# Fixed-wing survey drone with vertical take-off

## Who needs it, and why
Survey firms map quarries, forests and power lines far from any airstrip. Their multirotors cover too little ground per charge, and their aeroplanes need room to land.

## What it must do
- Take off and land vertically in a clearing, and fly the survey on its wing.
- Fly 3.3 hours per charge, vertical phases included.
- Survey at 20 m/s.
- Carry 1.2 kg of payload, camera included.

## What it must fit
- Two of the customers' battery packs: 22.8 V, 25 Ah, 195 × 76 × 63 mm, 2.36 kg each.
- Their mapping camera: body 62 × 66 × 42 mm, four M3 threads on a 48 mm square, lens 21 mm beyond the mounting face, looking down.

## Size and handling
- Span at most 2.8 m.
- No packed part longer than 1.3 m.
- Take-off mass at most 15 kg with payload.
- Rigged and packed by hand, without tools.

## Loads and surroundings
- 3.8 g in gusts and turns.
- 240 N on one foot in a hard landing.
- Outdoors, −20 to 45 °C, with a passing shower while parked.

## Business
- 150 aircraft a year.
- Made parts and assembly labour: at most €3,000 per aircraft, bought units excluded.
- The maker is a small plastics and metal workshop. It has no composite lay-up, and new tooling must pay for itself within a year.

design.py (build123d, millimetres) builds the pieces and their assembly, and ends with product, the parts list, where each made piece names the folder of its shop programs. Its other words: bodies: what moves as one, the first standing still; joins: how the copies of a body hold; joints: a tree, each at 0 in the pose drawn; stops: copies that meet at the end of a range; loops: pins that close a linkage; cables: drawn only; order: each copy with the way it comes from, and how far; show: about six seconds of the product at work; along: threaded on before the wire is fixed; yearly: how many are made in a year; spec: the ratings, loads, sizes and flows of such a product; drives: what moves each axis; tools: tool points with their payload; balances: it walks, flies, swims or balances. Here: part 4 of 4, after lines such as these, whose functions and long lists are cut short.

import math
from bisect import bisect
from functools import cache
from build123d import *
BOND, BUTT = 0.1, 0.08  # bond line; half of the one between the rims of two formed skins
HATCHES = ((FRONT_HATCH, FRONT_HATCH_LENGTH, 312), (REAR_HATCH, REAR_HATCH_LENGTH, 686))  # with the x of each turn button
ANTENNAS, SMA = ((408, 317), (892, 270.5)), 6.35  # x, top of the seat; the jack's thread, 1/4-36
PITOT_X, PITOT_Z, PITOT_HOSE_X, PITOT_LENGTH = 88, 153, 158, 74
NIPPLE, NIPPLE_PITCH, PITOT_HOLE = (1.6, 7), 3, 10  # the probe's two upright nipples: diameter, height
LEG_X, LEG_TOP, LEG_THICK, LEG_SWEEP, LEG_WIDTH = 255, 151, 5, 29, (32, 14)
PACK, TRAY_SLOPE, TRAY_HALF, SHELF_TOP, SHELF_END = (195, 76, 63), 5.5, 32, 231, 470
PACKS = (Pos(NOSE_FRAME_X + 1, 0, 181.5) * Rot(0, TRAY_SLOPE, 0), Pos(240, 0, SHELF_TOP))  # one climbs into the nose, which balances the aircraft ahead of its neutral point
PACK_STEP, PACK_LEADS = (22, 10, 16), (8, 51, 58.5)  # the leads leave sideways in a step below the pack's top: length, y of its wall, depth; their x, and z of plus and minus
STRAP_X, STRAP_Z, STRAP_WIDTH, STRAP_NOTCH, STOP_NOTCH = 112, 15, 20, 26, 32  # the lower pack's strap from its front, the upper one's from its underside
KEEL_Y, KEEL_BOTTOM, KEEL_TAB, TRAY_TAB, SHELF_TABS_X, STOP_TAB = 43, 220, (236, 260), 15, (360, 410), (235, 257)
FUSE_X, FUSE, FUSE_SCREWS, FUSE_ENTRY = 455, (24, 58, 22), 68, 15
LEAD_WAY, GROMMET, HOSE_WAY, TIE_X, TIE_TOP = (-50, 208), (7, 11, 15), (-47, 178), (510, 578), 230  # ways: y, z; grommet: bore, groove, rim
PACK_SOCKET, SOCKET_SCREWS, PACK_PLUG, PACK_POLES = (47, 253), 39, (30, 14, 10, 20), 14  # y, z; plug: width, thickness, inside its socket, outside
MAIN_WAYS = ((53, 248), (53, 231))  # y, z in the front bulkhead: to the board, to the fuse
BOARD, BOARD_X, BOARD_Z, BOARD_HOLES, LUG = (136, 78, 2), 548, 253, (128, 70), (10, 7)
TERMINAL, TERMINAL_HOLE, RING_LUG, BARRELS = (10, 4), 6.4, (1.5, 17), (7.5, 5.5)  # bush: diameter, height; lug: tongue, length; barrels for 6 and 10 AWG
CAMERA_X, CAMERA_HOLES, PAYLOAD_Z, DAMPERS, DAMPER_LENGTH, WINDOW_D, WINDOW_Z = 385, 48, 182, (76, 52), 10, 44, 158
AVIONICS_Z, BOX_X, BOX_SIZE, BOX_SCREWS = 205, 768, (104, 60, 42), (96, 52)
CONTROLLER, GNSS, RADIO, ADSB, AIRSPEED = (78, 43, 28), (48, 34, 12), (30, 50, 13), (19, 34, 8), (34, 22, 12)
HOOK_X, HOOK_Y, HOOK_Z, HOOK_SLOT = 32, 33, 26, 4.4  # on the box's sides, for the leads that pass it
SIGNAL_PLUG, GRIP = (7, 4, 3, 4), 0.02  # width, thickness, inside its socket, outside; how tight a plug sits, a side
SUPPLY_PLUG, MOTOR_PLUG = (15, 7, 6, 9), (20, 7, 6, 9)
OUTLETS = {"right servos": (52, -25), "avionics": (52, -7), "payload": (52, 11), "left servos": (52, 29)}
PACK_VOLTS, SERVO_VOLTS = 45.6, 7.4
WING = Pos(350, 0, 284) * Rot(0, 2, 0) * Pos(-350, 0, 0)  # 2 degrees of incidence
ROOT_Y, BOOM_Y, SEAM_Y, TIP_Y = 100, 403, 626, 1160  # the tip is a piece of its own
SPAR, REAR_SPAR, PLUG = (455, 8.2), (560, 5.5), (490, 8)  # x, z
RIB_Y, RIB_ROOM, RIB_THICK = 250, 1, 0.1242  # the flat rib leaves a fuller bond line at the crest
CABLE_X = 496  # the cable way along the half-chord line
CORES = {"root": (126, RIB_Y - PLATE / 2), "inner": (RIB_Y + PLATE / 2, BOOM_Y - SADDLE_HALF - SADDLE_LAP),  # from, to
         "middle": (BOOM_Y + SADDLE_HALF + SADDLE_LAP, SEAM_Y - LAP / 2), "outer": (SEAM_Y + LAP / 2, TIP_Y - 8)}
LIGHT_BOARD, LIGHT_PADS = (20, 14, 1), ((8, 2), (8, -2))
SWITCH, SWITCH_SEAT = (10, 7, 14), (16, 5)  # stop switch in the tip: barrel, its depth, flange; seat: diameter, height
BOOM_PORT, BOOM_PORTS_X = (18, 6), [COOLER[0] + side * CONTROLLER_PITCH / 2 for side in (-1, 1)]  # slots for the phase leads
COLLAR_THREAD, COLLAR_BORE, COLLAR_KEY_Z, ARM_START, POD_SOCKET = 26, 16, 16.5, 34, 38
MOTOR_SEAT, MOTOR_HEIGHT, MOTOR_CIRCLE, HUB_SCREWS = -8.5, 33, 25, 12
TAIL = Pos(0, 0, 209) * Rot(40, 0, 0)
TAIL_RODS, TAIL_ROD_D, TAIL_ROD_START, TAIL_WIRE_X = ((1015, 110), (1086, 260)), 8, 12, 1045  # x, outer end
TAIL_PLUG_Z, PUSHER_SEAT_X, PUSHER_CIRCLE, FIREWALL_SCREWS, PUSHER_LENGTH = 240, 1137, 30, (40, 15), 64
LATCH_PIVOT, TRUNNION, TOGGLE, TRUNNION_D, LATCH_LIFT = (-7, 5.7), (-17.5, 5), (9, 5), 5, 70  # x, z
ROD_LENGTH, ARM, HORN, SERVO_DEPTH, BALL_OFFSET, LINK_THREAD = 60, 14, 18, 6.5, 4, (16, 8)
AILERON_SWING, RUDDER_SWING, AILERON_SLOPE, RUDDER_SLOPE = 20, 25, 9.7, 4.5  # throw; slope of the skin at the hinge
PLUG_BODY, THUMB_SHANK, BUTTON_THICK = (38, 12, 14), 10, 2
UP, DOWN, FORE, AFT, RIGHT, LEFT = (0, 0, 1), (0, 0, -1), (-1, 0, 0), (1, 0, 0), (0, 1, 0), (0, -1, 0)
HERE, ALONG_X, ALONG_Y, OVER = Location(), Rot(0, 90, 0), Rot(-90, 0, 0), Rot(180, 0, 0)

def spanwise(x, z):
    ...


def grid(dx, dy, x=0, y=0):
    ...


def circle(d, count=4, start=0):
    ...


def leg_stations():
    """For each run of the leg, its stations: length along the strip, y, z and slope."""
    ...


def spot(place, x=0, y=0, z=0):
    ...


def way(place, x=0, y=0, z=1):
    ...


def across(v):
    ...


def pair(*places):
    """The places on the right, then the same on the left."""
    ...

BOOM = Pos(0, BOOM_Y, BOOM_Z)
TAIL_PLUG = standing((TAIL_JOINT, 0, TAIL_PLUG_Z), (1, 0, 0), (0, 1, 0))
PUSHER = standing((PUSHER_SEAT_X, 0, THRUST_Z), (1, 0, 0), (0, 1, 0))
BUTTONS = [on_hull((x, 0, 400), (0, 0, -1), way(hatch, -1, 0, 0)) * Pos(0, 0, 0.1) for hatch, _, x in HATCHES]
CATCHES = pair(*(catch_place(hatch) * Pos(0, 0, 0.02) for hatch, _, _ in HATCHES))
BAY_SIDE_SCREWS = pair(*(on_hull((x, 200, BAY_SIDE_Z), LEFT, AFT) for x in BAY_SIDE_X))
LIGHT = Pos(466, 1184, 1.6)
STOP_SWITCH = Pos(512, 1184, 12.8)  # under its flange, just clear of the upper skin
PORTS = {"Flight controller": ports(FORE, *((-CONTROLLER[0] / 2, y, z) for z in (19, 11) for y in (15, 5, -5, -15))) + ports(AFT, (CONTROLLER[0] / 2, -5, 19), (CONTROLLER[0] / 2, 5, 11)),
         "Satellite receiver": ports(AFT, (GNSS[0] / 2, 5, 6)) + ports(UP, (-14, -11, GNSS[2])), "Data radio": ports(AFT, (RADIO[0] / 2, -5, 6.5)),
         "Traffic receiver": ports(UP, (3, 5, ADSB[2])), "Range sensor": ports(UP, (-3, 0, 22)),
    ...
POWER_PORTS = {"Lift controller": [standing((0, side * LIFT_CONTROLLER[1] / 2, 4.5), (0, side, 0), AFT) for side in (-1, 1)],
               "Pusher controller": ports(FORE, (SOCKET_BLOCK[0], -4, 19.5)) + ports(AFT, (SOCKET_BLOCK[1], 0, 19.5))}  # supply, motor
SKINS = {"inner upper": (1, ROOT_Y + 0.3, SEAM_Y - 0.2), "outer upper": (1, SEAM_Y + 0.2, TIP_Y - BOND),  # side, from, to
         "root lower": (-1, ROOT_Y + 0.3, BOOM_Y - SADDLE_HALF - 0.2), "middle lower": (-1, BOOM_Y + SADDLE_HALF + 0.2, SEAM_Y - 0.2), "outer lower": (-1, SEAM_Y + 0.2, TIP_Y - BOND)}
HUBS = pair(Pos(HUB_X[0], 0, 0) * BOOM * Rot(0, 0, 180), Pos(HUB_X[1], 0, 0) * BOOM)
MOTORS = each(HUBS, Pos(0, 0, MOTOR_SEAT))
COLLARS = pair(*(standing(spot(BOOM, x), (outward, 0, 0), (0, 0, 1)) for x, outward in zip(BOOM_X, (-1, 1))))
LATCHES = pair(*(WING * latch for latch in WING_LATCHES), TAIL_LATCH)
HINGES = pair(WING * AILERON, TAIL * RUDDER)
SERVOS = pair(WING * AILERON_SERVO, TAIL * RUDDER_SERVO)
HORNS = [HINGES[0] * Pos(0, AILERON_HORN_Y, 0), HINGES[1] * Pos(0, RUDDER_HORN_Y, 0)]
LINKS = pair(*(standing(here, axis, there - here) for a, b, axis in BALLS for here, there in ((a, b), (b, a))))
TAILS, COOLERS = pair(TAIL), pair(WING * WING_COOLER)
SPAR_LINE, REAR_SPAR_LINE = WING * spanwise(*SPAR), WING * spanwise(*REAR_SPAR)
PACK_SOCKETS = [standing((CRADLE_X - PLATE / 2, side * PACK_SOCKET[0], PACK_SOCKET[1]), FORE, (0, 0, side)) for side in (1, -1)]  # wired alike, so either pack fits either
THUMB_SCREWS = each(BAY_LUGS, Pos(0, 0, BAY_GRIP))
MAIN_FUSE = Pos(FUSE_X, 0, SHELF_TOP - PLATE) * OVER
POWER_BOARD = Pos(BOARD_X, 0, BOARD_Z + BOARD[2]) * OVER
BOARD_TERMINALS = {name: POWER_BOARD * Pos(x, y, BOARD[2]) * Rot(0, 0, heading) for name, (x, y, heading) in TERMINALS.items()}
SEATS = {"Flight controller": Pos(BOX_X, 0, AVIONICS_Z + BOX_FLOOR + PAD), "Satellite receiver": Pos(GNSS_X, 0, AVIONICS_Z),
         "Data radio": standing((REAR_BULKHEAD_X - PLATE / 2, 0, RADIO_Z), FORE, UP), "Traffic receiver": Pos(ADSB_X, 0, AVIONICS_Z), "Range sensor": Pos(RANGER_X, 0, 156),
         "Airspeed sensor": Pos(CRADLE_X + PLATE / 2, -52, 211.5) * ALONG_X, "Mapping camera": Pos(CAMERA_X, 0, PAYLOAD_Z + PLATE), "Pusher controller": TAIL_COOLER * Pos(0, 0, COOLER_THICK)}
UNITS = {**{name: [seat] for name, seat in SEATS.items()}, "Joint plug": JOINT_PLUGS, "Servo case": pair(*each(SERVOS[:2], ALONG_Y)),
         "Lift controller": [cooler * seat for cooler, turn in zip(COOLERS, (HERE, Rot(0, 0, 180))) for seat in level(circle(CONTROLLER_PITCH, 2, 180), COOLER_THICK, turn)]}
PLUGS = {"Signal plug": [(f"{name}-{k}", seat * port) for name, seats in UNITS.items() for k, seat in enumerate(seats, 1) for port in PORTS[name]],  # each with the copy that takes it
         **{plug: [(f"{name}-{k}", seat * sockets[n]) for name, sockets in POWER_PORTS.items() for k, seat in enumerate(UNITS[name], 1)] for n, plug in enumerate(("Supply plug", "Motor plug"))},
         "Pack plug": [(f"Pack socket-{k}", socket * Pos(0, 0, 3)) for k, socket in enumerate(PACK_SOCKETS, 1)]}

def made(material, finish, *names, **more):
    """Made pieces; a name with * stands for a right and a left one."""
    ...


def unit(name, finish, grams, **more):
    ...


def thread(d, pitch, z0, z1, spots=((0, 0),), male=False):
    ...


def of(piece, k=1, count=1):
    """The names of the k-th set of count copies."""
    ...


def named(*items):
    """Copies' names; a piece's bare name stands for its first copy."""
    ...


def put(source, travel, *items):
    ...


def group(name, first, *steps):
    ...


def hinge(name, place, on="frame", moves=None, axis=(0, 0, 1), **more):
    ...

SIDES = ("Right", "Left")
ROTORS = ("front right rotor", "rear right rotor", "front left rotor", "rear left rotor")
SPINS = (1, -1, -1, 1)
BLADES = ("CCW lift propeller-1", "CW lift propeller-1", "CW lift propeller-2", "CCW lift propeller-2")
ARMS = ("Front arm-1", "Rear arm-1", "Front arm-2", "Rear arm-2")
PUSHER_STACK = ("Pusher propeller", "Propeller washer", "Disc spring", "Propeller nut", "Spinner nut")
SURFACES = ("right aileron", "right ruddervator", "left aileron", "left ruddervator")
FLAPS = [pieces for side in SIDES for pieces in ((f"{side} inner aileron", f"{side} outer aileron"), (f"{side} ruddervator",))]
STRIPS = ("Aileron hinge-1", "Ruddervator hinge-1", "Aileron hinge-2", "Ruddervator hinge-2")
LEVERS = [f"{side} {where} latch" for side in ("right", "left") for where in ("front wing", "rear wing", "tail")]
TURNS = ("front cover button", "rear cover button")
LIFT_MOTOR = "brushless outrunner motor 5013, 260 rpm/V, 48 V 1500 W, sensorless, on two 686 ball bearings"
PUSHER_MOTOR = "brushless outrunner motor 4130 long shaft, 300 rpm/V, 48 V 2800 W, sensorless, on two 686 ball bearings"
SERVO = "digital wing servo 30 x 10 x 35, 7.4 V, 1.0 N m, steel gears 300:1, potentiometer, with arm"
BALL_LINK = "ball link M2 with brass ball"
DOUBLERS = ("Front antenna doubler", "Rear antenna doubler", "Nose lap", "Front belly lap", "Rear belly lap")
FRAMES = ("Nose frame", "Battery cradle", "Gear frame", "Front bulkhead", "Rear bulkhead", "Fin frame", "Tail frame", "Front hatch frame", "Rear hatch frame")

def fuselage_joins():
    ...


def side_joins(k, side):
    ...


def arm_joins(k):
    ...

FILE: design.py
def linkage_steps(k):
    below, outward, along = way(SERVOS[k - 1], z=-1), way(LINKS[2 * k - 2]), way(LINKS[2 * k - 2], 1, 0, 0)
    front, rear = zip(of("Link socket", k, 2), of("Link ball", k, 2))
    return [put(way(HINGES[k - 1], z=-1), 30, of("Control horn", k)),
            group(f"servo {k}", of("Servo case", k) + of("Servo arm", k), *plug_steps(of("Servo case", k))), put(below, 40, f"@servo {k}"), put(below, 30, of("Servo screw", 2 * k - 1, 2)),
            group(f"pushrod {k}", of("Pushrod", k), put(-along, 20, of("Pushrod nut", 2 * k - 1)), put(along, 20, of("Pushrod nut", 2 * k)), put(-along, 20, front), put(along, 20, rear)),
            {"put": [f"@pushrod {k}"], "path": [outward * 2, below * 30]}, put(outward, 12, of("Link screw, thread lock", k, 2)),
            put(below, 30, f"{SIDES[k > 2]} servo cover-{2 - k % 2}"), put(below, 30, of("Servo screw", 2 * k, 2))]


def latch_steps(k):
    along, side, out = (way(LATCHES[k - 1], *axis) for axis in (AFT, RIGHT, UP))
    return [group(f"latch {k}", of("Latch base", k), put(out, 20, of("Latch lever", k)), put(side, 25, of("Latch pin", 2 * k - 1), of("Latch trunnion", k)), put(-side, 25, of("Latch pin", 2 * k))),
            put(out, 30, f"@latch {k}"), put(out, 30, of("Latch keeper", k)), put(out, 30, of("Latch screw", k, 4)),
            group(f"draw screw {k}", of("Draw screw, thread lock", k), put(-along, 35, of("Latch toggle", k))), {"put": [f"@draw screw {k}"], "path": [along * 4.1, out * 30]}]


def wing_steps(k, side):
    out, inward = (RIGHT, LEFT)[::1 if k == 1 else -1]
    above, below, bushes = way(WING), way(WING, z=-1), of("Spar bush", k, 3)
    strip, corner = HINGES[2 * k - 2] * Rot(0, AILERON_SLOPE, 0), way(WING, -1, out[1], 0)
    return [group(f"{side} wing", f"{side} boom saddle",
                  put(FORE, 280, of("Boom tube", k)), {"put": of("Edge guard", k, 2), "path": [(0, 0, 9), (-5, 0, 0), (0, -140 * out[1], 0)]}, put(inward, 350, of("Inner spar", k)),
                  put(inward, 230, bushes[0]), put(out, 110, bushes[1]), put(out, 30, bushes[2]), put(out, 110, of("Outer spar", k)),
                  put(inward, 300, f"{side} inner core"), put(inward, 170, of("Inner rib", k)), put(inward, 170, of("Wing sleeve", k)), put(out, 20, of("Sleeve stop", k)),
                  put(inward, 50, f"{side} root rib"), put(inward, 30, of("Joint plug", k)), *plug_steps(f"Joint plug-{k}"),
                  put(out, 350, f"{side} seam rib"), put(below, 50, f"{side} root core", f"{side} middle core", f"{side} outer core"),
                  put(below, 50, f"{side} wing root lower skin", f"{side} wing middle lower skin"),
                  group(f"{side} outer skin", f"{side} wing outer lower skin", put(above, 30, f"{side} servo frame", of("Rear web", k))), put(below, 50, f"@{side} outer skin"),
                  group(f"{side} tip", f"{side} wing tip", put(corner, 50, f"{side} light board"), put(corner, 50, f"{side} lens"), put(above, 20, of("Stop switch", k))), put(above, 30, f"@{side} tip"),
                  put(above, 30, of("Aileron hinge", k)), put(above, 50, f"{side} wing inner upper skin"), put(above, 50, f"{side} wing outer upper skin"),
                  group(f"{side} aileron", f"{side} inner aileron", put(way(strip, *out), 30, f"{side} outer aileron")), put(way(strip, 1, 0, 0), 70, f"@{side} aileron"),
                  *linkage_steps(2 * k - 1),
                  group(f"{side} controllers", of("Wing cooling plate", k), put(way(COOLERS[k - 1]), 20, of("Lift controller", k, 2)), *plug_steps(of("Lift controller", k, 2))),
                  put(way(COOLERS[k - 1], z=-1), 40, f"@{side} controllers"), put(way(COOLERS[k - 1], z=-1), 30, of("Plate screw", k, 4)),
                  *(put(way(COLLARS[n - 1]), 50, of(piece, n)) for n in (2 * k - 1, 2 * k) for piece in ("Collar socket", "Phase socket")), put(DOWN, 20, of("Clocking pin", k, 6)[::3])),
            put(out, 230, f"@{side} wing")]


def thumb_steps(k):
    out = way(THUMB_SCREWS[k - 1])
    return [group(f"thumb screw {k}", of("Thumb screw", k), put(-out, 15, of("Thumb screw ring", k))), put(out, 20, f"@thumb screw {k}")]


def panel_steps(k, side):
    out, aft = way(pair(TAIL * ALONG_Y)[k - 1]), way(HINGES[2 * k - 1] * Rot(0, RUDDER_SLOPE, 0), 1, 0, 0)
    return [group(f"{side} panel", f"{side} tail panel", put(-out, 260, of("Front tail rod", k), of("Main tail rod", k)),
                  put(aft, 70, of("Ruddervator hinge", k)), put(aft, 70, f"{side} ruddervator"), *linkage_steps(2 * k)),
            put(out, 80, f"@{side} panel"), group(f"lock screw {k}", of("Lock screw", k), put(FORE, 20, of("Lock knob", k))), put(FORE, 100, f"@lock screw {k}")]


def arm_steps(k):
    out, side = way(COLLARS[k - 1]), way(COLLARS[k - 1], *RIGHT)
    return [group(f"arm {k}", of("Collar plug", k), put(UP, 20, of("Collar key", k)), put(-out, 30, of("Phase plug", k)), put(out, 40, of("Collar ring", k)), put(out, 60, of("Collar nut", k)),
                  put(out, 40, ARMS[k - 1]), put(out, 40, of("Motor pod", k)), put(side, 20, of("Clocking pin", k, 3)[1:]), put(DOWN, 20, of("Motor plate", k)),
                  put(UP, 50, of("Lift motor stator", k), of("Lift motor bearing", k, 2), of("Lift motor rotor", k)), put(DOWN, 20, of("Motor screw, thread lock", k, 4))),
            put(out, 50, f"@arm {k}"), put(UP, 30, BLADES[k - 1]), put(UP, 20, of("Hub plate", k)), put(UP, 25, of("Hub screw, thread lock", k, 4))]


def plug_steps(*units):
    return [put(way(place), 22 if host == "Flight controller-1" else 7, of(plug, k)) for plug, places in PLUGS.items() for k, (host, place) in enumerate(places, 1) if host in named(*units)]


def cover_steps(k, name, rise):
    """The cover's end slides under the two catches, and the other end drops onto the ledge."""
    hatch = HATCHES[k - 1][0]
    return [{"put": named(name), "turn": {"at": spot(hatch, 0, 0, 20), "axis": way(hatch, 0, -1, 0), "angle": 3}, "path": [way(hatch, 14, 0, rise), way(hatch, z=60)]},
            *(put(way(BUTTONS[k - 1]), 20, of(piece, k)) for piece in ("Turn button", "Friction washer", "Button bush", "Button screw, thread lock"))]


ORDER = [
    {"put": named("Right shell")},
    put(LEFT, 100, "Rear hatch frame", "Tail frame", DOUBLERS),
    group("right rail", "Right bay rail", put(RIGHT, 20, of("M4 insert", 1, 2))), put(LEFT, 100, "@right rail"),
    group("chassis", "Battery shelf",
          put(DOWN, 30, "Main fuse"), put(DOWN, 30, of("Flange screw", 1, 2)), put(UP, 20, of("Flange nut", 1, 2)),
          put(RIGHT, 20, "Keel plate-1"), put(LEFT, 20, "Pack stop"), put(LEFT, 20, "Keel plate-2"),
          put(RIGHT, 10, of("Board lug", 1, 4)[::2]), put(LEFT, 10, of("Board lug", 1, 4)[1::2]), put(DOWN, 40, of("M3 insert", 1, 6)[2:]),
          put(FORE, 50, "Front bulkhead"), put(AFT, 20, "Rear bulkhead"), put(FORE, 40, "Range sensor"),
          put(DOWN, 20, "Gear frame"), put(way(PACKS[0], -1, 0, 0), 20, "Battery tray"), put(way(PACKS[0], -1, 0, 0), 20, "Nose frame"), put(DOWN, 80, "Battery cradle"),
          group("gear bed", "Gear bed", put(UP, 20, "Belly plate")), put(DOWN, 30, "@gear bed"),
          put(FORE, 40, of("Pack socket", 1, 2)), put(FORE, 40, of("Flange screw", 1, 6)[2:]), put(AFT, 12, of("Flange nut", 1, 6)[2:]),
          put(FORE, 10, of("Grommet", 1, 7)), put(LEFT, 30, "Airspeed sensor"), put(UP, 80, "Front hatch frame"), put(AFT, 30, "Avionics tray"), put(AFT, 60, "Fin frame"),
          put(UP, 60, "Avionics box", "Satellite receiver", "Traffic receiver"), put(DOWN, 50, of("Box screw", 1, 4), "Data radio"),
          put(UP, 60, "Controller pad"), put(UP, 60, "Flight controller"), *plug_steps(*list(SEATS)[:6]),
          put(UP, 30, "Avionics lid"), put(UP, 30, of("Box screw", 2, 4))),
    put(LEFT, 160, "@chassis"), put(DOWN, 170, "Pack pad"),
    group("left rail", "Left bay rail", put(LEFT, 20, of("M4 insert", 2, 2))), put(LEFT, 60, "@left rail"),
    put(LEFT, 100, "Left shell"), put(LEFT, 220, "Main sleeve", "Rear sleeve"),
    put(RIGHT, 100, "Right root fairing"), put(LEFT, 100, "Left root fairing"),
    put(RIGHT, 30, "Joint socket-1"), put(LEFT, 30, "Joint socket-2"), put(AFT, 30, "Joint socket-3"),
    *(put(way(button), 20, of("M3 insert", k)) for k, button in enumerate(BUTTONS, 1)),
    group("fin", "Ventral fin", put(UP, 70, "Fin rod")), put(DOWN, 60, "@fin"), put(DOWN, 40, "Gear saddle"), group("probe", "Pitot mast", put(FORE, 40, "Pitot tube")), put(DOWN, 40, "@probe"),
    put(DOWN, 20, of("Leg spacer", 1, 4)), put(DOWN, 30, "Right leg", "Left leg"), put(DOWN, 30, of("Leg screw, thread lock", 1, 4)),
    *(step for k, seat in enumerate(("Front antenna seat", "Rear antenna seat"), 1)
      for step in (group(f"antenna {k}", seat, put(DOWN, 25, of("Antenna jack", k)), put(UP, 20, of("Jack nut", k)), put(UP, 20, of("Antenna", k))), put(UP, 40, f"@antenna {k}"))),
    put(LEFT, 420, "Main joiner", "Rear joiner"), *wing_steps(1, "Right"), *wing_steps(2, "Left"),
    group("tail", "Tail cone", put(FORE, 90, of("M4 insert", 3, 2)),
          group("pusher", ["Pusher motor stator", *of("Pusher motor bearing", 1, 2), "Pusher motor rotor"], put(FORE, 20, "Pusher plate"), put(FORE, 20, of("Pusher screw, thread lock", 1, 4))),
          put(AFT, 60, "@pusher"), put(FORE, 210, of("Firewall screw, thread lock", 1, 4)),
          group("tail plug", "Joint plug-3", *plug_steps("Joint plug-3")), put(FORE, 50, "@tail plug"),
          group("pusher controller", "Tail cooling plate", put(UP, 20, "Pusher controller"), *plug_steps("Pusher controller")), put(DOWN, 40, "@pusher controller"), put(DOWN, 20, of("Plate screw", 5, 2)),
          *panel_steps(1, "Right"), *panel_steps(2, "Left")),
    put(AFT, 50, "@tail"), *(put(AFT, 40, piece) for piece in PUSHER_STACK),
    *(step for k in range(1, 7) for step in latch_steps(k)), *(step for k in range(1, 5) for step in arm_steps(k)),
    group("power board", "Power board", put(DOWN, 20, of("Board terminal", 1, 8))), put(DOWN, 120, "@power board"), put(DOWN, 110, of("Board screw, thread lock", 1, 4)),
    put(DOWN, 110, of("Main ring lug", 1, 2), of("Branch ring lug", 1, 6)), put(DOWN, 110, of("Terminal screw, thread lock", 1, 8)), {"put": of("Cable tie", 1, 2), "in_place": "tied"},
    group("bay", "Right bay shell", put(LEFT, 30, "Left bay shell"), put(UP, 110, "Window frame"), put(UP, 110, "Camera window", of("M3 insert", 1, 10)[6:]),
          *(put(way(place), 20, of("Bay screw", k)) for k, place in enumerate(BAY_SIDE_SCREWS, 1)),
          *({"put": named(f"{side} bay sill"), "path": [(0, inward, 0), (0, 0, 30)]} for side, inward in zip(SIDES, (-10, 10))), put(UP, 100, of("Damper", 1, 4)),
          group("payload", "Mapping camera", *plug_steps("Mapping camera"), put(DOWN, 30, "Payload plate"), put(DOWN, 30, of("Payload screw, thread lock", 2, 4))),
          put(UP, 110, "@payload"), put(UP, 90, of("Payload screw, thread lock", 1, 4))),
    put(DOWN, 120, "@bay"), *(step for k in range(1, 5) for step in thumb_steps(k)),
    *(put(way(catch), 20, of(piece, k)) for k, catch in enumerate(CATCHES, 1) for piece in ("Cover catch", "Catch screw")),
    {"put": ["Battery-1"], "path": [way(PACKS[0], z=74), (-2, 0, 6), (0, 0, 80)]},
    {"put": ["Strap-1"], "in_place": "threaded"},
    {"put": ["Battery-2"], "turn": {"at": spot(PACKS[1], PACK[0], 0, 2 * STRAP_Z), "axis": RIGHT, "angle": 3}, "path": [(-139, 0, 3.2), (0, 0, 100)]},
    {"put": ["Long strap-1"], "in_place": "threaded"},
    *({"put": of("Pack plug", k), "path": [(-12, 0, 0), (0, -20 * side, 0), (0, 0, 100)]} for k, side in ((1, 1), (2, -1))),
    *cover_steps(1, "Front cover", 3.5), *cover_steps(2, "Rear cover", 0.5),
]


# ======== Cables

RED, BLACK, GREY = "#c0281e rubber", "black rubber", "grey rubber"
PHASES, SERVO_LEAD = (RED, "#e0b020 rubber", BLACK), (BLACK, RED, "white rubber")
AWG6, AWG10, AWG12, WIRE = 6.4, 4, 3.2, 1  # outer diameters of single cores in PTFE
LOOM, FEED, LEAD, COAX, HOSE = 4, 2.6, 2, 1.8, 2.4  # and of sheathed cables with several cores
CROSSING = 9  # how far one pair of leads dips under another


def cable(d, finish, *corners):
    """Straight runs between the corners, which are rounded to four diameters."""
    points = [Vector(corner) for corner in corners]
    ways = [(b - a).normalized() for a, b in zip(points, points[1:])]
    cuts = [0, *(4 * d * math.tan(math.radians(a.get_angle(b)) / 2) for a, b in zip(ways, ways[1:])), 0]
    fits = [min(1, ((b - a).length - 0.4) / (p + q + 0.01)) for a, b, p, q in zip(points, points[1:], cuts, cuts[1:])]
    through = [(points[0], ways[0])]
    for point, cut, before, after, *fit in zip(points[1:], cuts[1:], ways, ways[1:], fits, fits[1:]):
        through += [(point - before * cut * min(fit), before), (point + after * cut * min(fit), after)]
    return {"d": d, "finish": finish, "through": [["frame", *stop] for stop in (*through, (points[-1], ways[-1]))]}


def ribbon(d, finishes, beside, *corners):
    """Wires that leave side by side along beside, and stay so round the corners."""
    middle = [Vector(corner) for corner in corners]
    ways = [(b - a).normalized() for a, b in zip(middle, middle[1:])]
    for k, finish in enumerate(finishes):
        points = [middle[0] + Vector(beside) * d * (k - (len(finishes) - 1) / 2)]
        for corner, before, after in zip(middle[1:], ways, ways[1:] + ways[-1:]):
            points.append(points[-1] + before * (corner - points[-1]).dot(before + after) / before.dot(before + after))
        yield cable(d, finish, *points)


def via(place, *points):
    return [spot(place, *point) for point in points]


def behind(port, size, straight, x=0.0):
    """The back of the plug in a socket, at x from its middle, and the first corner behind it."""
    return via(port, (x, 0, size[3]), (x, 0, size[3] + straight))


def plugged(name, k=0, straight=10, copy=0):
    return behind(UNITS[name][copy] * PORTS[name][k], SIGNAL_PLUG, straight)


def lugged(name, straight):
    """The mouth of a ring lug on the power board, and the first corner behind it."""
    z = TERMINAL[1] + BARRELS[not name.startswith("battery")] / 2 + BOND
    return via(BOARD_TERMINALS[name], (RING_LUG[1], 0, z), (RING_LUG[1] + straight, 0, z))


def outlet(name, dx, z):
    """The mouth of a socket on the power board, at dx from its middle, and the corner at z under it."""
    mouth = spot(POWER_BOARD * Pos(*OUTLETS[name]), dx, 0, BOARD[2] + 7)
    return mouth, (mouth.X, mouth.Y, z)

def side_cables(hand):
    """From the fuselage out through the right wing, boom and tail panel; hand -1 gives the mirror image of the left side's."""
    inside, outside = ROOT_Y - PLUG_BODY[2], ROOT_Y + PLUG_BODY[2] + 2 * BOND
    (minus, plus, signal), behind_plug = (PLUG[0] + dx for dx in (-7, 2, 11)), outside + SIGNAL_PLUG[3]
    for finish, name, x in ((BLACK, "right-", minus), (RED, "right+", plus)):
        yield cable(AWG10, finish, *lugged(name, 14.5), *via(WING, (x, 54.5, PLUG[1] + 2), (x, inside, PLUG[1] + 1)))
    yield cable(LOOM, GREY, *plugged("Flight controller", 0, 25), (645, 27, 270), (545, 27, 270), (515, 27, 287), *via(WING, (signal - 1, 52, PLUG[1]), (signal - 2, inside, PLUG[1])))
    for k, (box, port_x) in enumerate(zip(UNITS["Lift controller"], BOOM_PORTS_X)):
        (supply, motor), aft = (box * port for port in POWER_PORTS["Lift controller"]), 2 * k - 1
        # the leads lie in a bow, so that the cooling plate tips out of the wing, plugs first
        bow = lambda x, y, z, shift=0, dip=0: via(WING, (x, y, z), (x, 132, z), (x + shift / 2 + 36, 182, z - dip), (x + shift + 6, 234, z), (x + shift + 6, RIB_Y + 8, z))
        # the left controllers lie turned round, with their plus pole forward, so there the black leads cross under the red ones
        for finish, x, pole, crossing in ((BLACK, minus, -3.5, (plus - minus, CROSSING)), (RED, plus, 3.5, (minus - plus, 0))):
            yield cable(AWG12, finish, *bow(x, outside, PLUG[1] + 1.7 * aft, *(crossing if hand < 0 else ())), *behind(supply, SUPPLY_PLUG, 14, hand * pole)[::-1])
        yield cable(LEAD, GREY, *bow(signal + 2.2 * k, behind_plug, PLUG[1]), *plugged("Lift controller", 0, 14, k)[::-1])
        yield from ribbon(AWG12, PHASES, AFT, *behind(motor, MOTOR_PLUG, 5), *via(BOOM, (port_x, -17, 24.5), (port_x, 0, 24.5), (port_x, 0, -2), (port_x + 40 * aft, 0, -2)), *via(COLLARS[k], (0, 0, -30), (0, 0, -12)))
        yield from ribbon(AWG12, PHASES, RIGHT, spot(COLLARS[k], z=19), *via(HUBS[k], (-52, 0, 0), (-31, 0, MOTOR_SEAT + 2.7), (-17.8, 0, MOTOR_SEAT + 2.7)))
    yield from ribbon(WIRE, SERVO_LEAD, UP, *via(WING, (minus - 4.5, behind_plug, PLUG[1]), (482.6, 230, 10), (482.6, 430, 7.5), (CABLE_X, 600, 6.6), (CABLE_X, 780, 5), (512, 794, 4), (463, 812, 3)),
                      *plugged("Servo case", 0, 12)[::-1])  # each servo's lead lies in a loop, so that it comes out to be unplugged
    for k, (finish, (x, y)) in enumerate(zip((RED, BLACK), LIGHT_PADS)):
        run = ((minus - 7.8, behind_plug, 8), (480, 230, 8), (480, 430, 7), (486, 600, 6), (486, 780, 6), (486, 800, 9.5), (486, 905, 9.5), (486, 920, 6), (CABLE_X, 1020, 5), (CABLE_X, TIP_Y + 6, 4.5))
        yield cable(WIRE, finish, *via(WING * Pos(WIRE * (1 - k), 0, 0), *run), *via(WING * LIGHT, (x, y, 5), (x, y, LIGHT_BOARD[2])))
    yield from ribbon(WIRE, ("white rubber", BLACK), AFT, *via(WING * Pos(WIRE / 2, 0, -1.1 * WIRE), *run), *via(WING * STOP_SWITCH, (0, 0, -12.5), (0, 0, -SWITCH[1])))  # the stop switch's, under the light's
    yield from ribbon(WIRE, SERVO_LEAD, RIGHT, *via(TAIL_PLUG, (13, 0, behind_plug - ROOT_Y), (13, 0, 30)), (1022, 4, 232), *via(TAIL, (TAIL_WIRE_X, 8, 0), (TAIL_WIRE_X, 76, 0), (1024, 90, 0), (1051, 110, 0)),
                      *plugged("Servo case", 0, 12, 1)[::-1])


def fuselage_cables():
    (x, *heights), pole = PACK_LEADS, PACK_POLES / 2
    for finish, z, sign in zip((RED, BLACK), heights, (1, -1)):
        right, left = (behind(plug, PACK_PLUG, straight, sign * pole)[::-1] for (_, plug), straight in zip(PLUGS["Pack plug"], (28 - 5 * sign, 16)))
        lane = 3.5 * sign - 14.5
        yield cable(AWG6, finish, *via(PACKS[1], (x, PACK_STEP[1], z), (x, lane, z), (-20, lane, z)), (right[0].X, lane, 263), *right)
        yield cable(AWG6, finish, *via(PACKS[0], (x, PACK_STEP[1], z), (x, -45, z), (55, -45, z)), *left)
    for socket, side, finish, name in zip(PACK_SOCKETS, (1, -1), (RED, BLACK), ("battery+", "battery-")):
        upper, lower = ([*via(socket, (end * side * pole, 0, -PACK_PLUG[2] - 5), (end * side * pole, 0, -28)), (312, side * y, z), (345, side * y, z)] for end, (y, z) in zip((1, -1), MAIN_WAYS))
        mouth, corner = lugged(name, 20)
        yield cable(AWG6, finish, *upper, (corner.X, side * MAIN_WAYS[0][0], corner.Z), corner, mouth)
        yield cable(AWG6, BLACK, *lower, (410, side * 56, spot(MAIN_FUSE, z=FUSE_ENTRY).Z),
                    *via(MAIN_FUSE, (0, -side * 56, FUSE_ENTRY), (0, -side * FUSE[1] / 2, FUSE_ENTRY)))  # the right socket's minus to the left one's plus, through the fuse
    ahead, astern, hook = -PLUG_BODY[2], PLUG_BODY[2] + 2 * BOND, AVIONICS_Z + HOOK_Z
    supply, motor = (SEATS["Pusher controller"] * port for port in POWER_PORTS["Pusher controller"])
    for finish, name, lane, side, z in ((BLACK, "pusher-", 12, -1, hook + 0.55 * AWG10), (RED, "pusher+", 17, 1, hook + 1.6 * AWG10)):
        yield cable(AWG10, finish, *lugged(name, 8), (590, lane, z + 4), (645, lane, z + 4), (694, HOOK_Y + 3, z + 2), (724, HOOK_Y, z), (830, HOOK_Y, z), (870, 5 * side, z), *via(TAIL_PLUG, (5 * side, 0, -45), (5 * side, 0, ahead)))
        yield cable(AWG10, finish, *via(TAIL_PLUG, (5 * side, 0, astern), (5 * side, 0, 31)), (997, 4 * side - 2, 184), *behind(supply, SUPPLY_PLUG, 12, 3.5 * side)[::-1])
    yield from ribbon(AWG10, PHASES, RIGHT, *behind(motor, MOTOR_PLUG, 22), *via(PUSHER, (0, 13, -20), (0, 13, 14)))  # the motor's own leads, plugged in before the controller is lifted home
    yield cable(LEAD, GREY, *via(TAIL_PLUG, (0, 0, astern), (0, 0, 36)), (1003, 8, 188), *plugged("Pusher controller", 0, 16)[::-1])
    yield cable(LOOM, GREY, *plugged("Flight controller", 8, 25), (880, 0, 228), *via(TAIL_PLUG, (0, 0, -45), (0, 0, ahead)))
    for name, side in (("right servos", 1), ("left servos", -1)):
        y, z = side * 27, hook + 2.55 * AWG10
        yield cable(FEED, GREY, *outlet(name, -2.5, 230), (623, side * 22.5, 230), (623, side * 22.5, 275), (545, y, 275), (521, y, 289), *via(WING, (PLUG[0] + 15, side * 52, PLUG[1] + 1), (PLUG[0] + 13.5, side * (ROOT_Y - PLUG_BODY[2]), PLUG[1])))
        yield cable(FEED, GREY, *outlet(name, 2.5, 235), (622, side * 31.5, 235), (645, side * 31.5, z), (724, side * HOOK_Y, z), (830, side * HOOK_Y, z), *via(TAIL_PLUG, (side * 13, 0, -75), (side * 13, 0, ahead)))
    for k, dx, z in ((1, -3.75, 228), (2, 2.5, 232)):  # 5 V on poles 1 and 2; the packs' current and volts, with their own return, on 3 to 5
        yield cable(FEED, GREY, *outlet("avionics", dx, z), (680, 6 - 2 * k, z), *plugged("Flight controller", k, 22)[::-1])
    yield cable(LEAD, GREY, *outlet("payload", 0, 222), (545, -20, 170), *plugged("Mapping camera", 1, 20)[::-1])  # both hang slack, so that the bay lowers 70 to unplug them
    yield cable(LEAD, GREY, *plugged("Flight controller", 4, 115), (545, 15, 170), *plugged("Mapping camera", 0, 20)[::-1])
    for k, name, here, there in ((5, "Satellite receiver", 11, 6), (6, "Data radio", 20, 18), (9, "Traffic receiver", 14, 10)):
        yield cable(LEAD, GREY, *plugged("Flight controller", k, here), *plugged(name, 0, there)[::-1])
    y, z = LEAD_WAY
    along_keel = lambda dz: [(400, -KEEL_Y - 2.2, TIE_TOP - 5 + dz), (590, -KEEL_Y - 2.2, TIE_TOP - 5 + dz), (618, y, z + dz), (643, y, z + dz)]
    yield cable(LEAD, GREY, *plugged("Airspeed sensor", 0, 20), (285, y, z + 1.1), (345, y, z + 1.1), *along_keel(1.1), (654, -42, 232), *plugged("Satellite receiver", 1, 11)[::-1])
    yield cable(LEAD, GREY, *plugged("Range sensor", 0, 14), (312, y, z - 1.1), (345, y, z - 1.1), *along_keel(-1.1), (680, -34, 218), *plugged("Flight controller", 7, 20)[::-1])
    y, z = HOSE_WAY
    nipples = spot(SEATS["Airspeed sensor"], AIRSPEED[0] / 2, 5, 9)
    yield from ribbon(HOSE, ("clear", "clear"), (NIPPLE_PITCH / HOSE, 0, 0), (PITOT_HOSE_X, 0, PITOT_Z + NIPPLE[1]), (PITOT_HOSE_X, 0, 169), (164, -36, 169), (195, y, z), (nipples.X, y, z), nipples)  # total and static pressure
    (front, front_z), (rear, rear_z), receiver = *ANTENNAS, SEATS["Satellite receiver"]
    yield cable(COAX, BLACK, *via(receiver, (-2, -1, GNSS[2]), (-2, -1, 66)), (575, 0, 296), (470, 0, front_z - 12), (front + 3.2, 0, front_z - 12))
    yield cable(COAX, BLACK, *via(receiver, (12, -10, GNSS[2]), (12, -10, 46)), (705, -HOOK_Y, hook + 1), (830, -HOOK_Y, hook + 1), (875, 0, rear_z - 12), (rear - 3.2, 0, rear_z - 12))


CABLES = [*fuselage_cables(), *side_cables(1), *({**run, "through": [[body, across(point), across(heading)] for body, point, heading in run["through"]]} for run in side_cables(-1))]


def flight(lift=None, cruise=None, roll=0, pitch=0, yaw=0):
    move = dict(zip(SURFACES, (-roll, pitch + yaw, roll, pitch - yaw)))
    move.update({name: 360 * lift * spin for name, spin in zip(ROTORS, SPINS)} if lift else {})
    return {**move, "pusher": 360 * cruise} if cruise else move


product = {
    "name": "Fixed-wing VTOL survey drone",
    "yearly": 150,
    "pieces": {
        **made("ASA", "white plastic", "* shell", "* bay shell", *(f"* wing {name} skin" for name in SKINS)),
        **made("PA12", "white paint", "Front cover", "Rear cover", "* root fairing", "* boom saddle", "* wing tip", "* inner aileron", "* outer aileron", "* ruddervator", "* tail panel",
               "* servo cover", "Tail cone", "Ventral fin", "Gear saddle", "Pitot mast", "Front antenna seat", "Rear antenna seat", "Motor pod"),
        **made("PA12", "dark grey plastic", "Nose frame", "Front hatch frame", "Rear hatch frame", "* bay rail", "* bay sill", "Window frame", "Board lug", "Tail frame", "Gear bed", "* root rib", "* seam rib", "* servo frame", "Avionics box", "Avionics lid", *DOUBLERS),
        **made("resin", "clear", "* lens"),
        **made("phenolic laminate", "black plastic", *FRAMES[1:6], "Keel plate", "Battery shelf", "Pack stop", "Payload plate", "Battery tray", "Avionics tray", "Inner rib", "Rear web"),
        **made("aluminium 7075-T6", "black anodised", "Main sleeve", "Rear sleeve", "Main joiner", "Rear joiner", "Inner spar", "Outer spar", "Wing sleeve",
               "Front tail rod", "Main tail rod", "Fin rod", "Boom tube", "* leg", "Belly plate"),
        **made("aluminium 7075-T6", "white paint", "Front arm", "Rear arm"),
        **made("aluminium 6061-T6", "black anodised", "Collar plug", "Motor plate", "Hub plate", "Pusher plate"),
        **made("aluminium 6061-T6", "black anodised", "Collar socket", threads=thread(COLLAR_THREAD, 1, 20, 8, male=True)),
        **made("aluminium 6061-T6", "black anodised", "Collar nut", threads=thread(COLLAR_THREAD, 1, 8, 19)),
        **made("aluminium 6061-T6", "grey anodised", "Latch lever", "Turn button", "Control horn"),
        **made("aluminium 6061-T6", "aluminium", "Latch base", "Latch keeper", "Wing cooling plate", "Tail cooling plate", "Spar bush", "Sleeve stop", "Propeller washer", "Spinner nut"),
        **made("aluminium 6061-T6", "aluminium", "Thumb screw", threads=thread(4, 0.7, -1.5, -THUMB_SHANK, male=True)),
        **made("aluminium 5052-H32", "aluminium", "Cover catch"),
        **made("stainless steel 303", "stainless steel", "Button bush", "Latch trunnion", "Latch toggle"),
        **made("fabric", "white fabric", "Aileron hinge", "Ruddervator hinge"),
        **made("foam", "black foam", "Controller pad", "Pack pad"),
        **made("foam", "white foam", *(f"* {name} core" for name in CORES)),  # rigid, closed cells
        **made("FR4", "green plastic", "Power board", "* light board"),
        "Lift motor stator": unit(LIFT_MOTOR, "copper", 130, threads=thread(3, 0.5, 0, 4.5, circle(MOTOR_CIRCLE, 4, 45))),
        "Lift motor bearing": unit(LIFT_MOTOR, "steel", 2.5),
        "Lift motor rotor": unit(LIFT_MOTOR, "black paint", 90, threads=thread(3, 0.5, MOTOR_HEIGHT, 26.5, circle(HUB_SCREWS))),
        "Pusher motor stator": unit(PUSHER_MOTOR, "copper", 245, threads=thread(4, 0.7, 0, 6, circle(PUSHER_CIRCLE, 4, 45))),
        "Pusher motor bearing": unit(PUSHER_MOTOR, "steel", 2.5),
        "Pusher motor rotor": unit(PUSHER_MOTOR, "aluminium", 160, threads=thread(6, 1, PUSHER_LENGTH + 31, PUSHER_LENGTH + 10, male=True)),
        "CCW lift propeller": unit("carbon propeller 17 x 5.8 CCW", "#26262a plastic", 30),
        "CW lift propeller": unit("carbon propeller 17 x 5.8 CW", "#26262a plastic", 30),
        "Pusher propeller": unit("beech propeller 14 x 10", "#a8742c paint", 35),
        "Disc spring": unit("disc spring DIN 2093 18 x 6.2 x 0.8, free height 1.5", "blackened steel", 1.4, material="spring steel"),
        "Lift controller": unit("brushless motor controller 60 A, 12 cells, with sockets", "black plastic", 65),
        "Pusher controller": unit("brushless motor controller 115 A, 14 cells, with sockets", "black plastic", 110),
        "Servo case": unit(SERVO, "black paint", 26),
        "Servo arm": unit(SERVO, "aluminium", 3, threads=thread(2, 0.4, 1, -1, [(ARM, 0)])),
        "Link ball": unit(BALL_LINK, "brass", 0.4),
        "Link socket": unit(BALL_LINK, "black plastic", 0.3, threads=[{"male": False, "d": 2, "pitch": 0.4, "from": [LINK_THREAD[0], 0, 0], "to": [LINK_THREAD[1], 0, 0]}]),
        "Battery": unit("lithium polymer battery 6S 22.8 V 25 Ah 570 Wh with protection board and thermistor", "#2c4f8a plastic", 2360),
        "Strap": unit("hook-and-loop strap 20 x 350", "black fabric", 6, material="fabric"),
        "Long strap": unit("hook-and-loop strap 20 x 650", "black fabric", 11, material="fabric"),
        "Main fuse": unit("MIDI fuse 175 A 58 V in a covered holder", "black plastic", 40),
        "Pack socket": unit("keyed panel socket, two 8 mm poles, 200 A", "#e0b020 plastic", 16),
        "Pack plug": unit("keyed anti-spark plug, two 8 mm poles, 200 A", "#e0b020 plastic", 16),
        "Supply plug": unit("keyed two-pole plug 80 A", "#e0b020 plastic", 3),
        "Motor plug": unit("keyed three-pole plug 80 A", "#e0b020 plastic", 4),
        "Board terminal": unit("solder-in terminal bush M5, tinned brass, 200 A", "brass", 2.2, material="brass C360", threads=thread(5, 0.8, TERMINAL[1], -BOARD[2])),
        "Main ring lug": unit("crimped ring lug M5 for 6 AWG, insulated barrel", "copper", 4, material="copper"),
        "Branch ring lug": unit("crimped ring lug M5 for 10 AWG, insulated barrel", "copper", 2, material="copper"),
        "Joint socket": unit("blind-mate socket, 2 power poles 80 A and 8 signal poles", "black plastic", 12),
        "Joint plug": unit("blind-mate plug, 2 power poles 80 A and 8 signal poles", "black plastic", 12),
        "Phase socket": unit("MT60 three-pole socket 60 A", "#e0b020 plastic", 5),
        "Phase plug": unit("MT60 three-pole plug 60 A", "#e0b020 plastic", 5),
        "Signal plug": unit("keyed friction-lock plug, 6 poles at 1 mm, 2 A a pole", "white plastic", 0.2),
        "Flight controller": unit("flight controller on carrier board, three IMUs, barometer and compass, 5 V 3 W", "#c0281e plastic", 95),
        "Satellite receiver": unit("two-antenna RTK GNSS receiver, CAN, 5 V 1 W", "dark grey plastic", 40),
        "Data radio": unit("command and data radio 900 MHz with foil antenna, 5 V 4 W", "dark grey plastic", 30),
        "Traffic receiver": unit("ADS-B receiver 5 V 0.5 W", "dark grey plastic", 8),
        "Airspeed sensor": unit("CAN airspeed sensor 5 V 0.3 W", "black plastic", 15),
        "Range sensor": unit("time-of-flight range sensor 8 m, 5 V 0.4 W", "black plastic", 8),
        "Pitot tube": unit("pitot-static probe 4 x 70", "aluminium", 4),
        "Stop switch": unit("sealed momentary push-button, barrel 10 x 7", "#c0281e plastic", 3),
        "Antenna": unit("helical GNSS stub antenna, SMA", "black plastic", 14, threads=thread(SMA, 0.706, 2.4, 10)),
        "Antenna jack": unit("SMA right-angle bulkhead jack", "brass", 5, threads=thread(SMA, 0.706, 9, -5, male=True)),
        "Jack nut": unit("serrated panel nut 1/4-36", "brass", 0.5, threads=thread(SMA, 0.706, 0, 2)),
        "Mapping camera": unit("mapping camera 26 MP with 25 mm lens, 12 V 6 W", "black paint", 300, threads=thread(3, 0.5, 0, 6, grid(CAMERA_HOLES, CAMERA_HOLES))),
        "Camera window": unit("optical glass window 48 x 2", "clear", 9, material="glass"),
        "Damper": unit("silicone vibration damper 10 x 10, M3 stud and M3 socket", "#3a6fc0 rubber", 2, threads=thread(3, 0.5, 0, -6, male=True) + thread(3, 0.5, DAMPER_LENGTH, DAMPER_LENGTH - 4.6)),
        "Friction washer": unit("EPDM rubber washer 8 x 4.6 x 1", "black rubber", 0.1, material="rubber EPDM"),
        "Leg spacer": unit("aluminium spacer 8 x 4.5 x 6", "aluminium", 0.6, material="aluminium 6061-T6"),
        "Grommet": unit("push-in EPDM rubber grommet, bore 7, for a hole of 11 in a panel of 2", "black rubber", 0.6, material="rubber EPDM"),
        "Edge guard": unit("EPDM rubber edge strip for a wall of 1, 43 long", "black rubber", 0.3, material="rubber EPDM"),
        "Cable tie": unit("cable tie 2.5 x 100", "black plastic", 0.2, material="PA6", flexible=True),
        **{name: {"bought": size} for size, names in {
            "TAPPING 2.2x6.5": ("Box screw", "Plate screw", "Servo screw", "Latch screw", "Bay screw"), "TAPPING 2.2x9.5": ("Catch screw",),
            "ISO7380 M3x6": ("Payload screw, thread lock", "Motor screw, thread lock", "Board screw, thread lock"), "ISO7380 M3x8": ("Button screw, thread lock", "Firewall screw, thread lock"),
            "ISO7380 M3x12": ("Hub screw, thread lock",), "ISO7380 M3x10": ("Flange screw",), "ISO7380 M4x8": ("Pusher screw, thread lock",),
            "ISO7380 M4x16": ("Leg screw, thread lock",), "ISO4762 M2x8": ("Link screw, thread lock",), "ROD M2x40": ("Pushrod",), "ISO4032 M2": ("Pushrod nut",), "ISO10511 M3": ("Flange nut",),
            "ISO7380 M5x8": ("Terminal screw, thread lock",), "ISO4762 M2.5x30": ("Draw screw, thread lock",), "ROD M4x90": ("Lock screw",), "DIN466 M4": ("Lock knob",), "ISO7040 M6": ("Propeller nut",),
            "ISO2338 2x8": ("Latch pin",), "ISO2338 2x4": ("Clocking pin",), "ISO2338 3x4": ("Collar key",), "INSERT M3x4": ("M3 insert",), "INSERT M4x6": ("M4 insert",),
            "ORING 20x1.5": ("Collar ring",), "ORING 3x1.2": ("Thumb screw ring",),
        }.items() for name in names},
    },
    "bodies": {
        "frame": named("Right shell"),
        **{name: named(of("Lift motor rotor", k), BLADES[k - 1], of("Hub plate", k), of("Hub screw, thread lock", k, 4)) for k, name in enumerate(ROTORS, 1)},
        "pusher": named("Pusher motor rotor", PUSHER_STACK),
        **{name: named(FLAPS[k - 1], of("Control horn", k), of("Link ball", 2 * k), of("Link screw, thread lock", 2 * k)) for k, name in enumerate(SURFACES, 1)},
        **{f"{name} servo": named(of("Servo arm", k), of("Link ball", 2 * k - 1), of("Link screw, thread lock", 2 * k - 1)) for k, name in enumerate(SURFACES, 1)},
        **{f"{name} rod": named(of("Pushrod", k), of("Pushrod nut", k, 2), of("Link socket", k, 2)) for k, name in enumerate(SURFACES, 1)},
        **{name: of("Latch lever", k) for k, name in enumerate(LEVERS, 1)},
        **{f"{name} link": named(of("Latch trunnion", k), of("Draw screw, thread lock", k), of("Latch toggle", k)) for k, name in enumerate(LEVERS, 1)},
        **{name: of("Turn button", k) for k, name in enumerate(TURNS, 1)},
    },
    "joins": [*fuselage_joins(), *side_joins(1, "Right"), *side_joins(2, "Left"), *(j for k in range(1, 5) for j in arm_joins(k))],
    "joints": [
        *(hinge(name, motor * Pos(0, 0, 13)) for name, motor in zip(ROTORS, MOTORS)),
        hinge("pusher", PUSHER * Pos(0, 0, 26)),
        *(hinge(name, line, axis=RIGHT, range=[-swing, swing], flexes=strip) for name, line, strip, swing in zip(SURFACES, pair(*HORNS), STRIPS, (AILERON_SWING, RUDDER_SWING) * 2)),
        *(hinge(f"{name} servo", servo, axis=RIGHT) for name, servo in zip(SURFACES, SERVOS)),
        *(hinge(f"{name} rod", link, on=f"{name} servo") for name, link in zip(SURFACES, LINKS[::2])),
        *(hinge(name, latch * spanwise(*LATCH_PIVOT), range=[0, LATCH_LIFT]) for name, latch in zip(LEVERS, LATCHES)),
        *(hinge(f"{name} link", latch * spanwise(*TRUNNION), on=name) for name, latch in zip(LEVERS, LATCHES)),
        *(hinge(name, button, holds_by=[f"Friction washer-{k}", f"Turn button-{k}"]) for k, (name, button) in enumerate(zip(TURNS, BUTTONS), 1)),
    ],
    "loops": [*({"between": [f"{name} rod", name], "at": link.position, "axis": way(link), "type": "ball"} for name, link in zip(SURFACES, LINKS[1::2])),
              *({"between": ["frame", f"{name} link"], "at": spot(latch * spanwise(*TOGGLE)), "axis": way(latch, *RIGHT), "type": "slot", "along": way(latch, *AFT)} for name, latch in zip(LEVERS, LATCHES))],
    "stops": [{"joint": name, "at": at, "between": [f"Latch {piece}-{k}" for piece in pieces]}
              for k, name in enumerate(LEVERS, 1) for at, pieces in ((0, ("lever", "base")), (LATCH_LIFT, ("toggle", "keeper")))],
    "drives": [
        *({"joint": name, "by": [f"Lift motor stator-{k}", f"Lift motor rotor-{k}"], "rated": 0.8, "peak": 1.6, "speed": 48000} for k, name in enumerate(ROTORS, 1)),
        {"joint": "pusher", "by": named("Pusher motor stator", "Pusher motor rotor"), "rated": 1.4, "peak": 2.1, "speed": 69600},  # at these 11600 rpm the propeller gives 74 N, and takes 2.0 N m
        *({"joint": name, "by": [f"Servo case-{k}", f"Servo arm-{k}"], "rated": 0.6, "peak": 1.25, "speed": 390} for k, name in enumerate(SURFACES, 1)),  # through the arm and the longer horn
    ],
    "tools": [{"on": "Payload plate-1", "at": [CAMERA_X, 0, PAYLOAD_Z], "payload_kg": 1.2}],
    "balances": True,
    # Rails:  45.6 V, 46 A in hover and 193 A with all five motors at full power, which the flight controller caps at 160 A, from the two packs in series through their 200 A anti-spark plugs, 6 AWG leads, the 175 A fuse between them and the power board's shunt;
    #         5 V 3 A (avionics), 12 V 3 A (camera) and 7.4 V 5 A twice (two servos and the light of one side: 4.1 A stalled) from the power board's four converters, each behind a fuse of its own.
    #         Their JST XH sockets have five poles for 5 V, two for 12 V and four for 7.4 V; only the two servo plugs interchange, and they have one pin-out: plus and minus for the wing, then for the tail.
    # Lift motors, 33 A each: a 60 A controller each, fed from the wing's 70 A fuse by a 10 AWG pair through the root plug; three phase leads through boom and collar plug.
    # Pusher, 61 A: the 115 A controller, fed from its 70 A fuse by a 10 AWG pair through the tail plug; three phase leads through the firewall.
    # Servos and lights: a feed from their side's converter to the root plug and to the tail plug, and a lead from there; the small plugs give plus and minus two poles each.
    # Servos' and controllers' inputs: the flight controller's outputs, by a loom to each joint plug and a lead from there.
    # Satellite receiver (a coax to each antenna), range sensor, radio, traffic receiver, camera trigger: a lead each to the flight controller.
    # Airspeed sensor: two hoses to the probe, and a CAN lead through the satellite receiver's second socket.
    # Stop: a wing tip's switch, through the eighth signal pole of its root plug and the loom to the flight controller, or the radio's motor-stop command disarms all five controllers; pulling either pack's plug opens the only supply. There are no brakes, encoders or fans.
    "cables": CABLES,
    "order": ORDER,  # the leads are drawn in as each part is closed, and have no steps
    "show": [
        {"move": flight(lift=4), "seconds": 1.5, "steady": True},  # hover
        {"move": flight(lift=7, cruise=3), "light": True, "seconds": 1.2, "steady": True},  # transition
        {"move": flight(cruise=6, roll=AILERON_SWING, pitch=-RUDDER_SWING), "seconds": 1, "steady": True},  # turning onto the survey line
        {"move": flight(cruise=9, roll=-AILERON_SWING, yaw=RUDDER_SWING), "seconds": 1, "steady": True},
        {"move": flight(cruise=11), "seconds": 0.7, "steady": True},
        {"move": flight(lift=10), "seconds": 1.1, "steady": True},  # landing
    ],
    "spec": {"size": [None, 2500, None], "grams": 12800,
             "volts": PACK_VOLTS, "watts": 340, "run_hours": 3.3, "use": "outdoor", "celsius": [-20, 45],  # watts: the mean in cruise on the budget of 11.6 kg, about 370 at 12.8 kg; hover takes 2100
             "loads": [*({"on": plate, "newtons": 60, "way": UP} for plate in of("Motor plate", 1, 2)), {"on": "Pusher plate-1", "newtons": 74, "way": FORE},  # full thrust
                       {"on": "Payload plate-1", "newtons": 45, "way": DOWN},  # the payload at 3.8 g
                       *({"on": f"{name} spar-1", "newtons": lift, "way": UP, "at": spot(SPAR_LINE, z=y)} for name, lift, y in (("Inner", 115, 355), ("Outer", 92, 895))),  # a wing's lift at 3.8 g and 11.6 kg
                       {"on": "Right leg-1", "newtons": 240, "way": UP, "at": [LEG_X - LEG_SWEEP, *leg_stations()[-1][-1][1:3]]}]},  # a hard landing on one foot
}
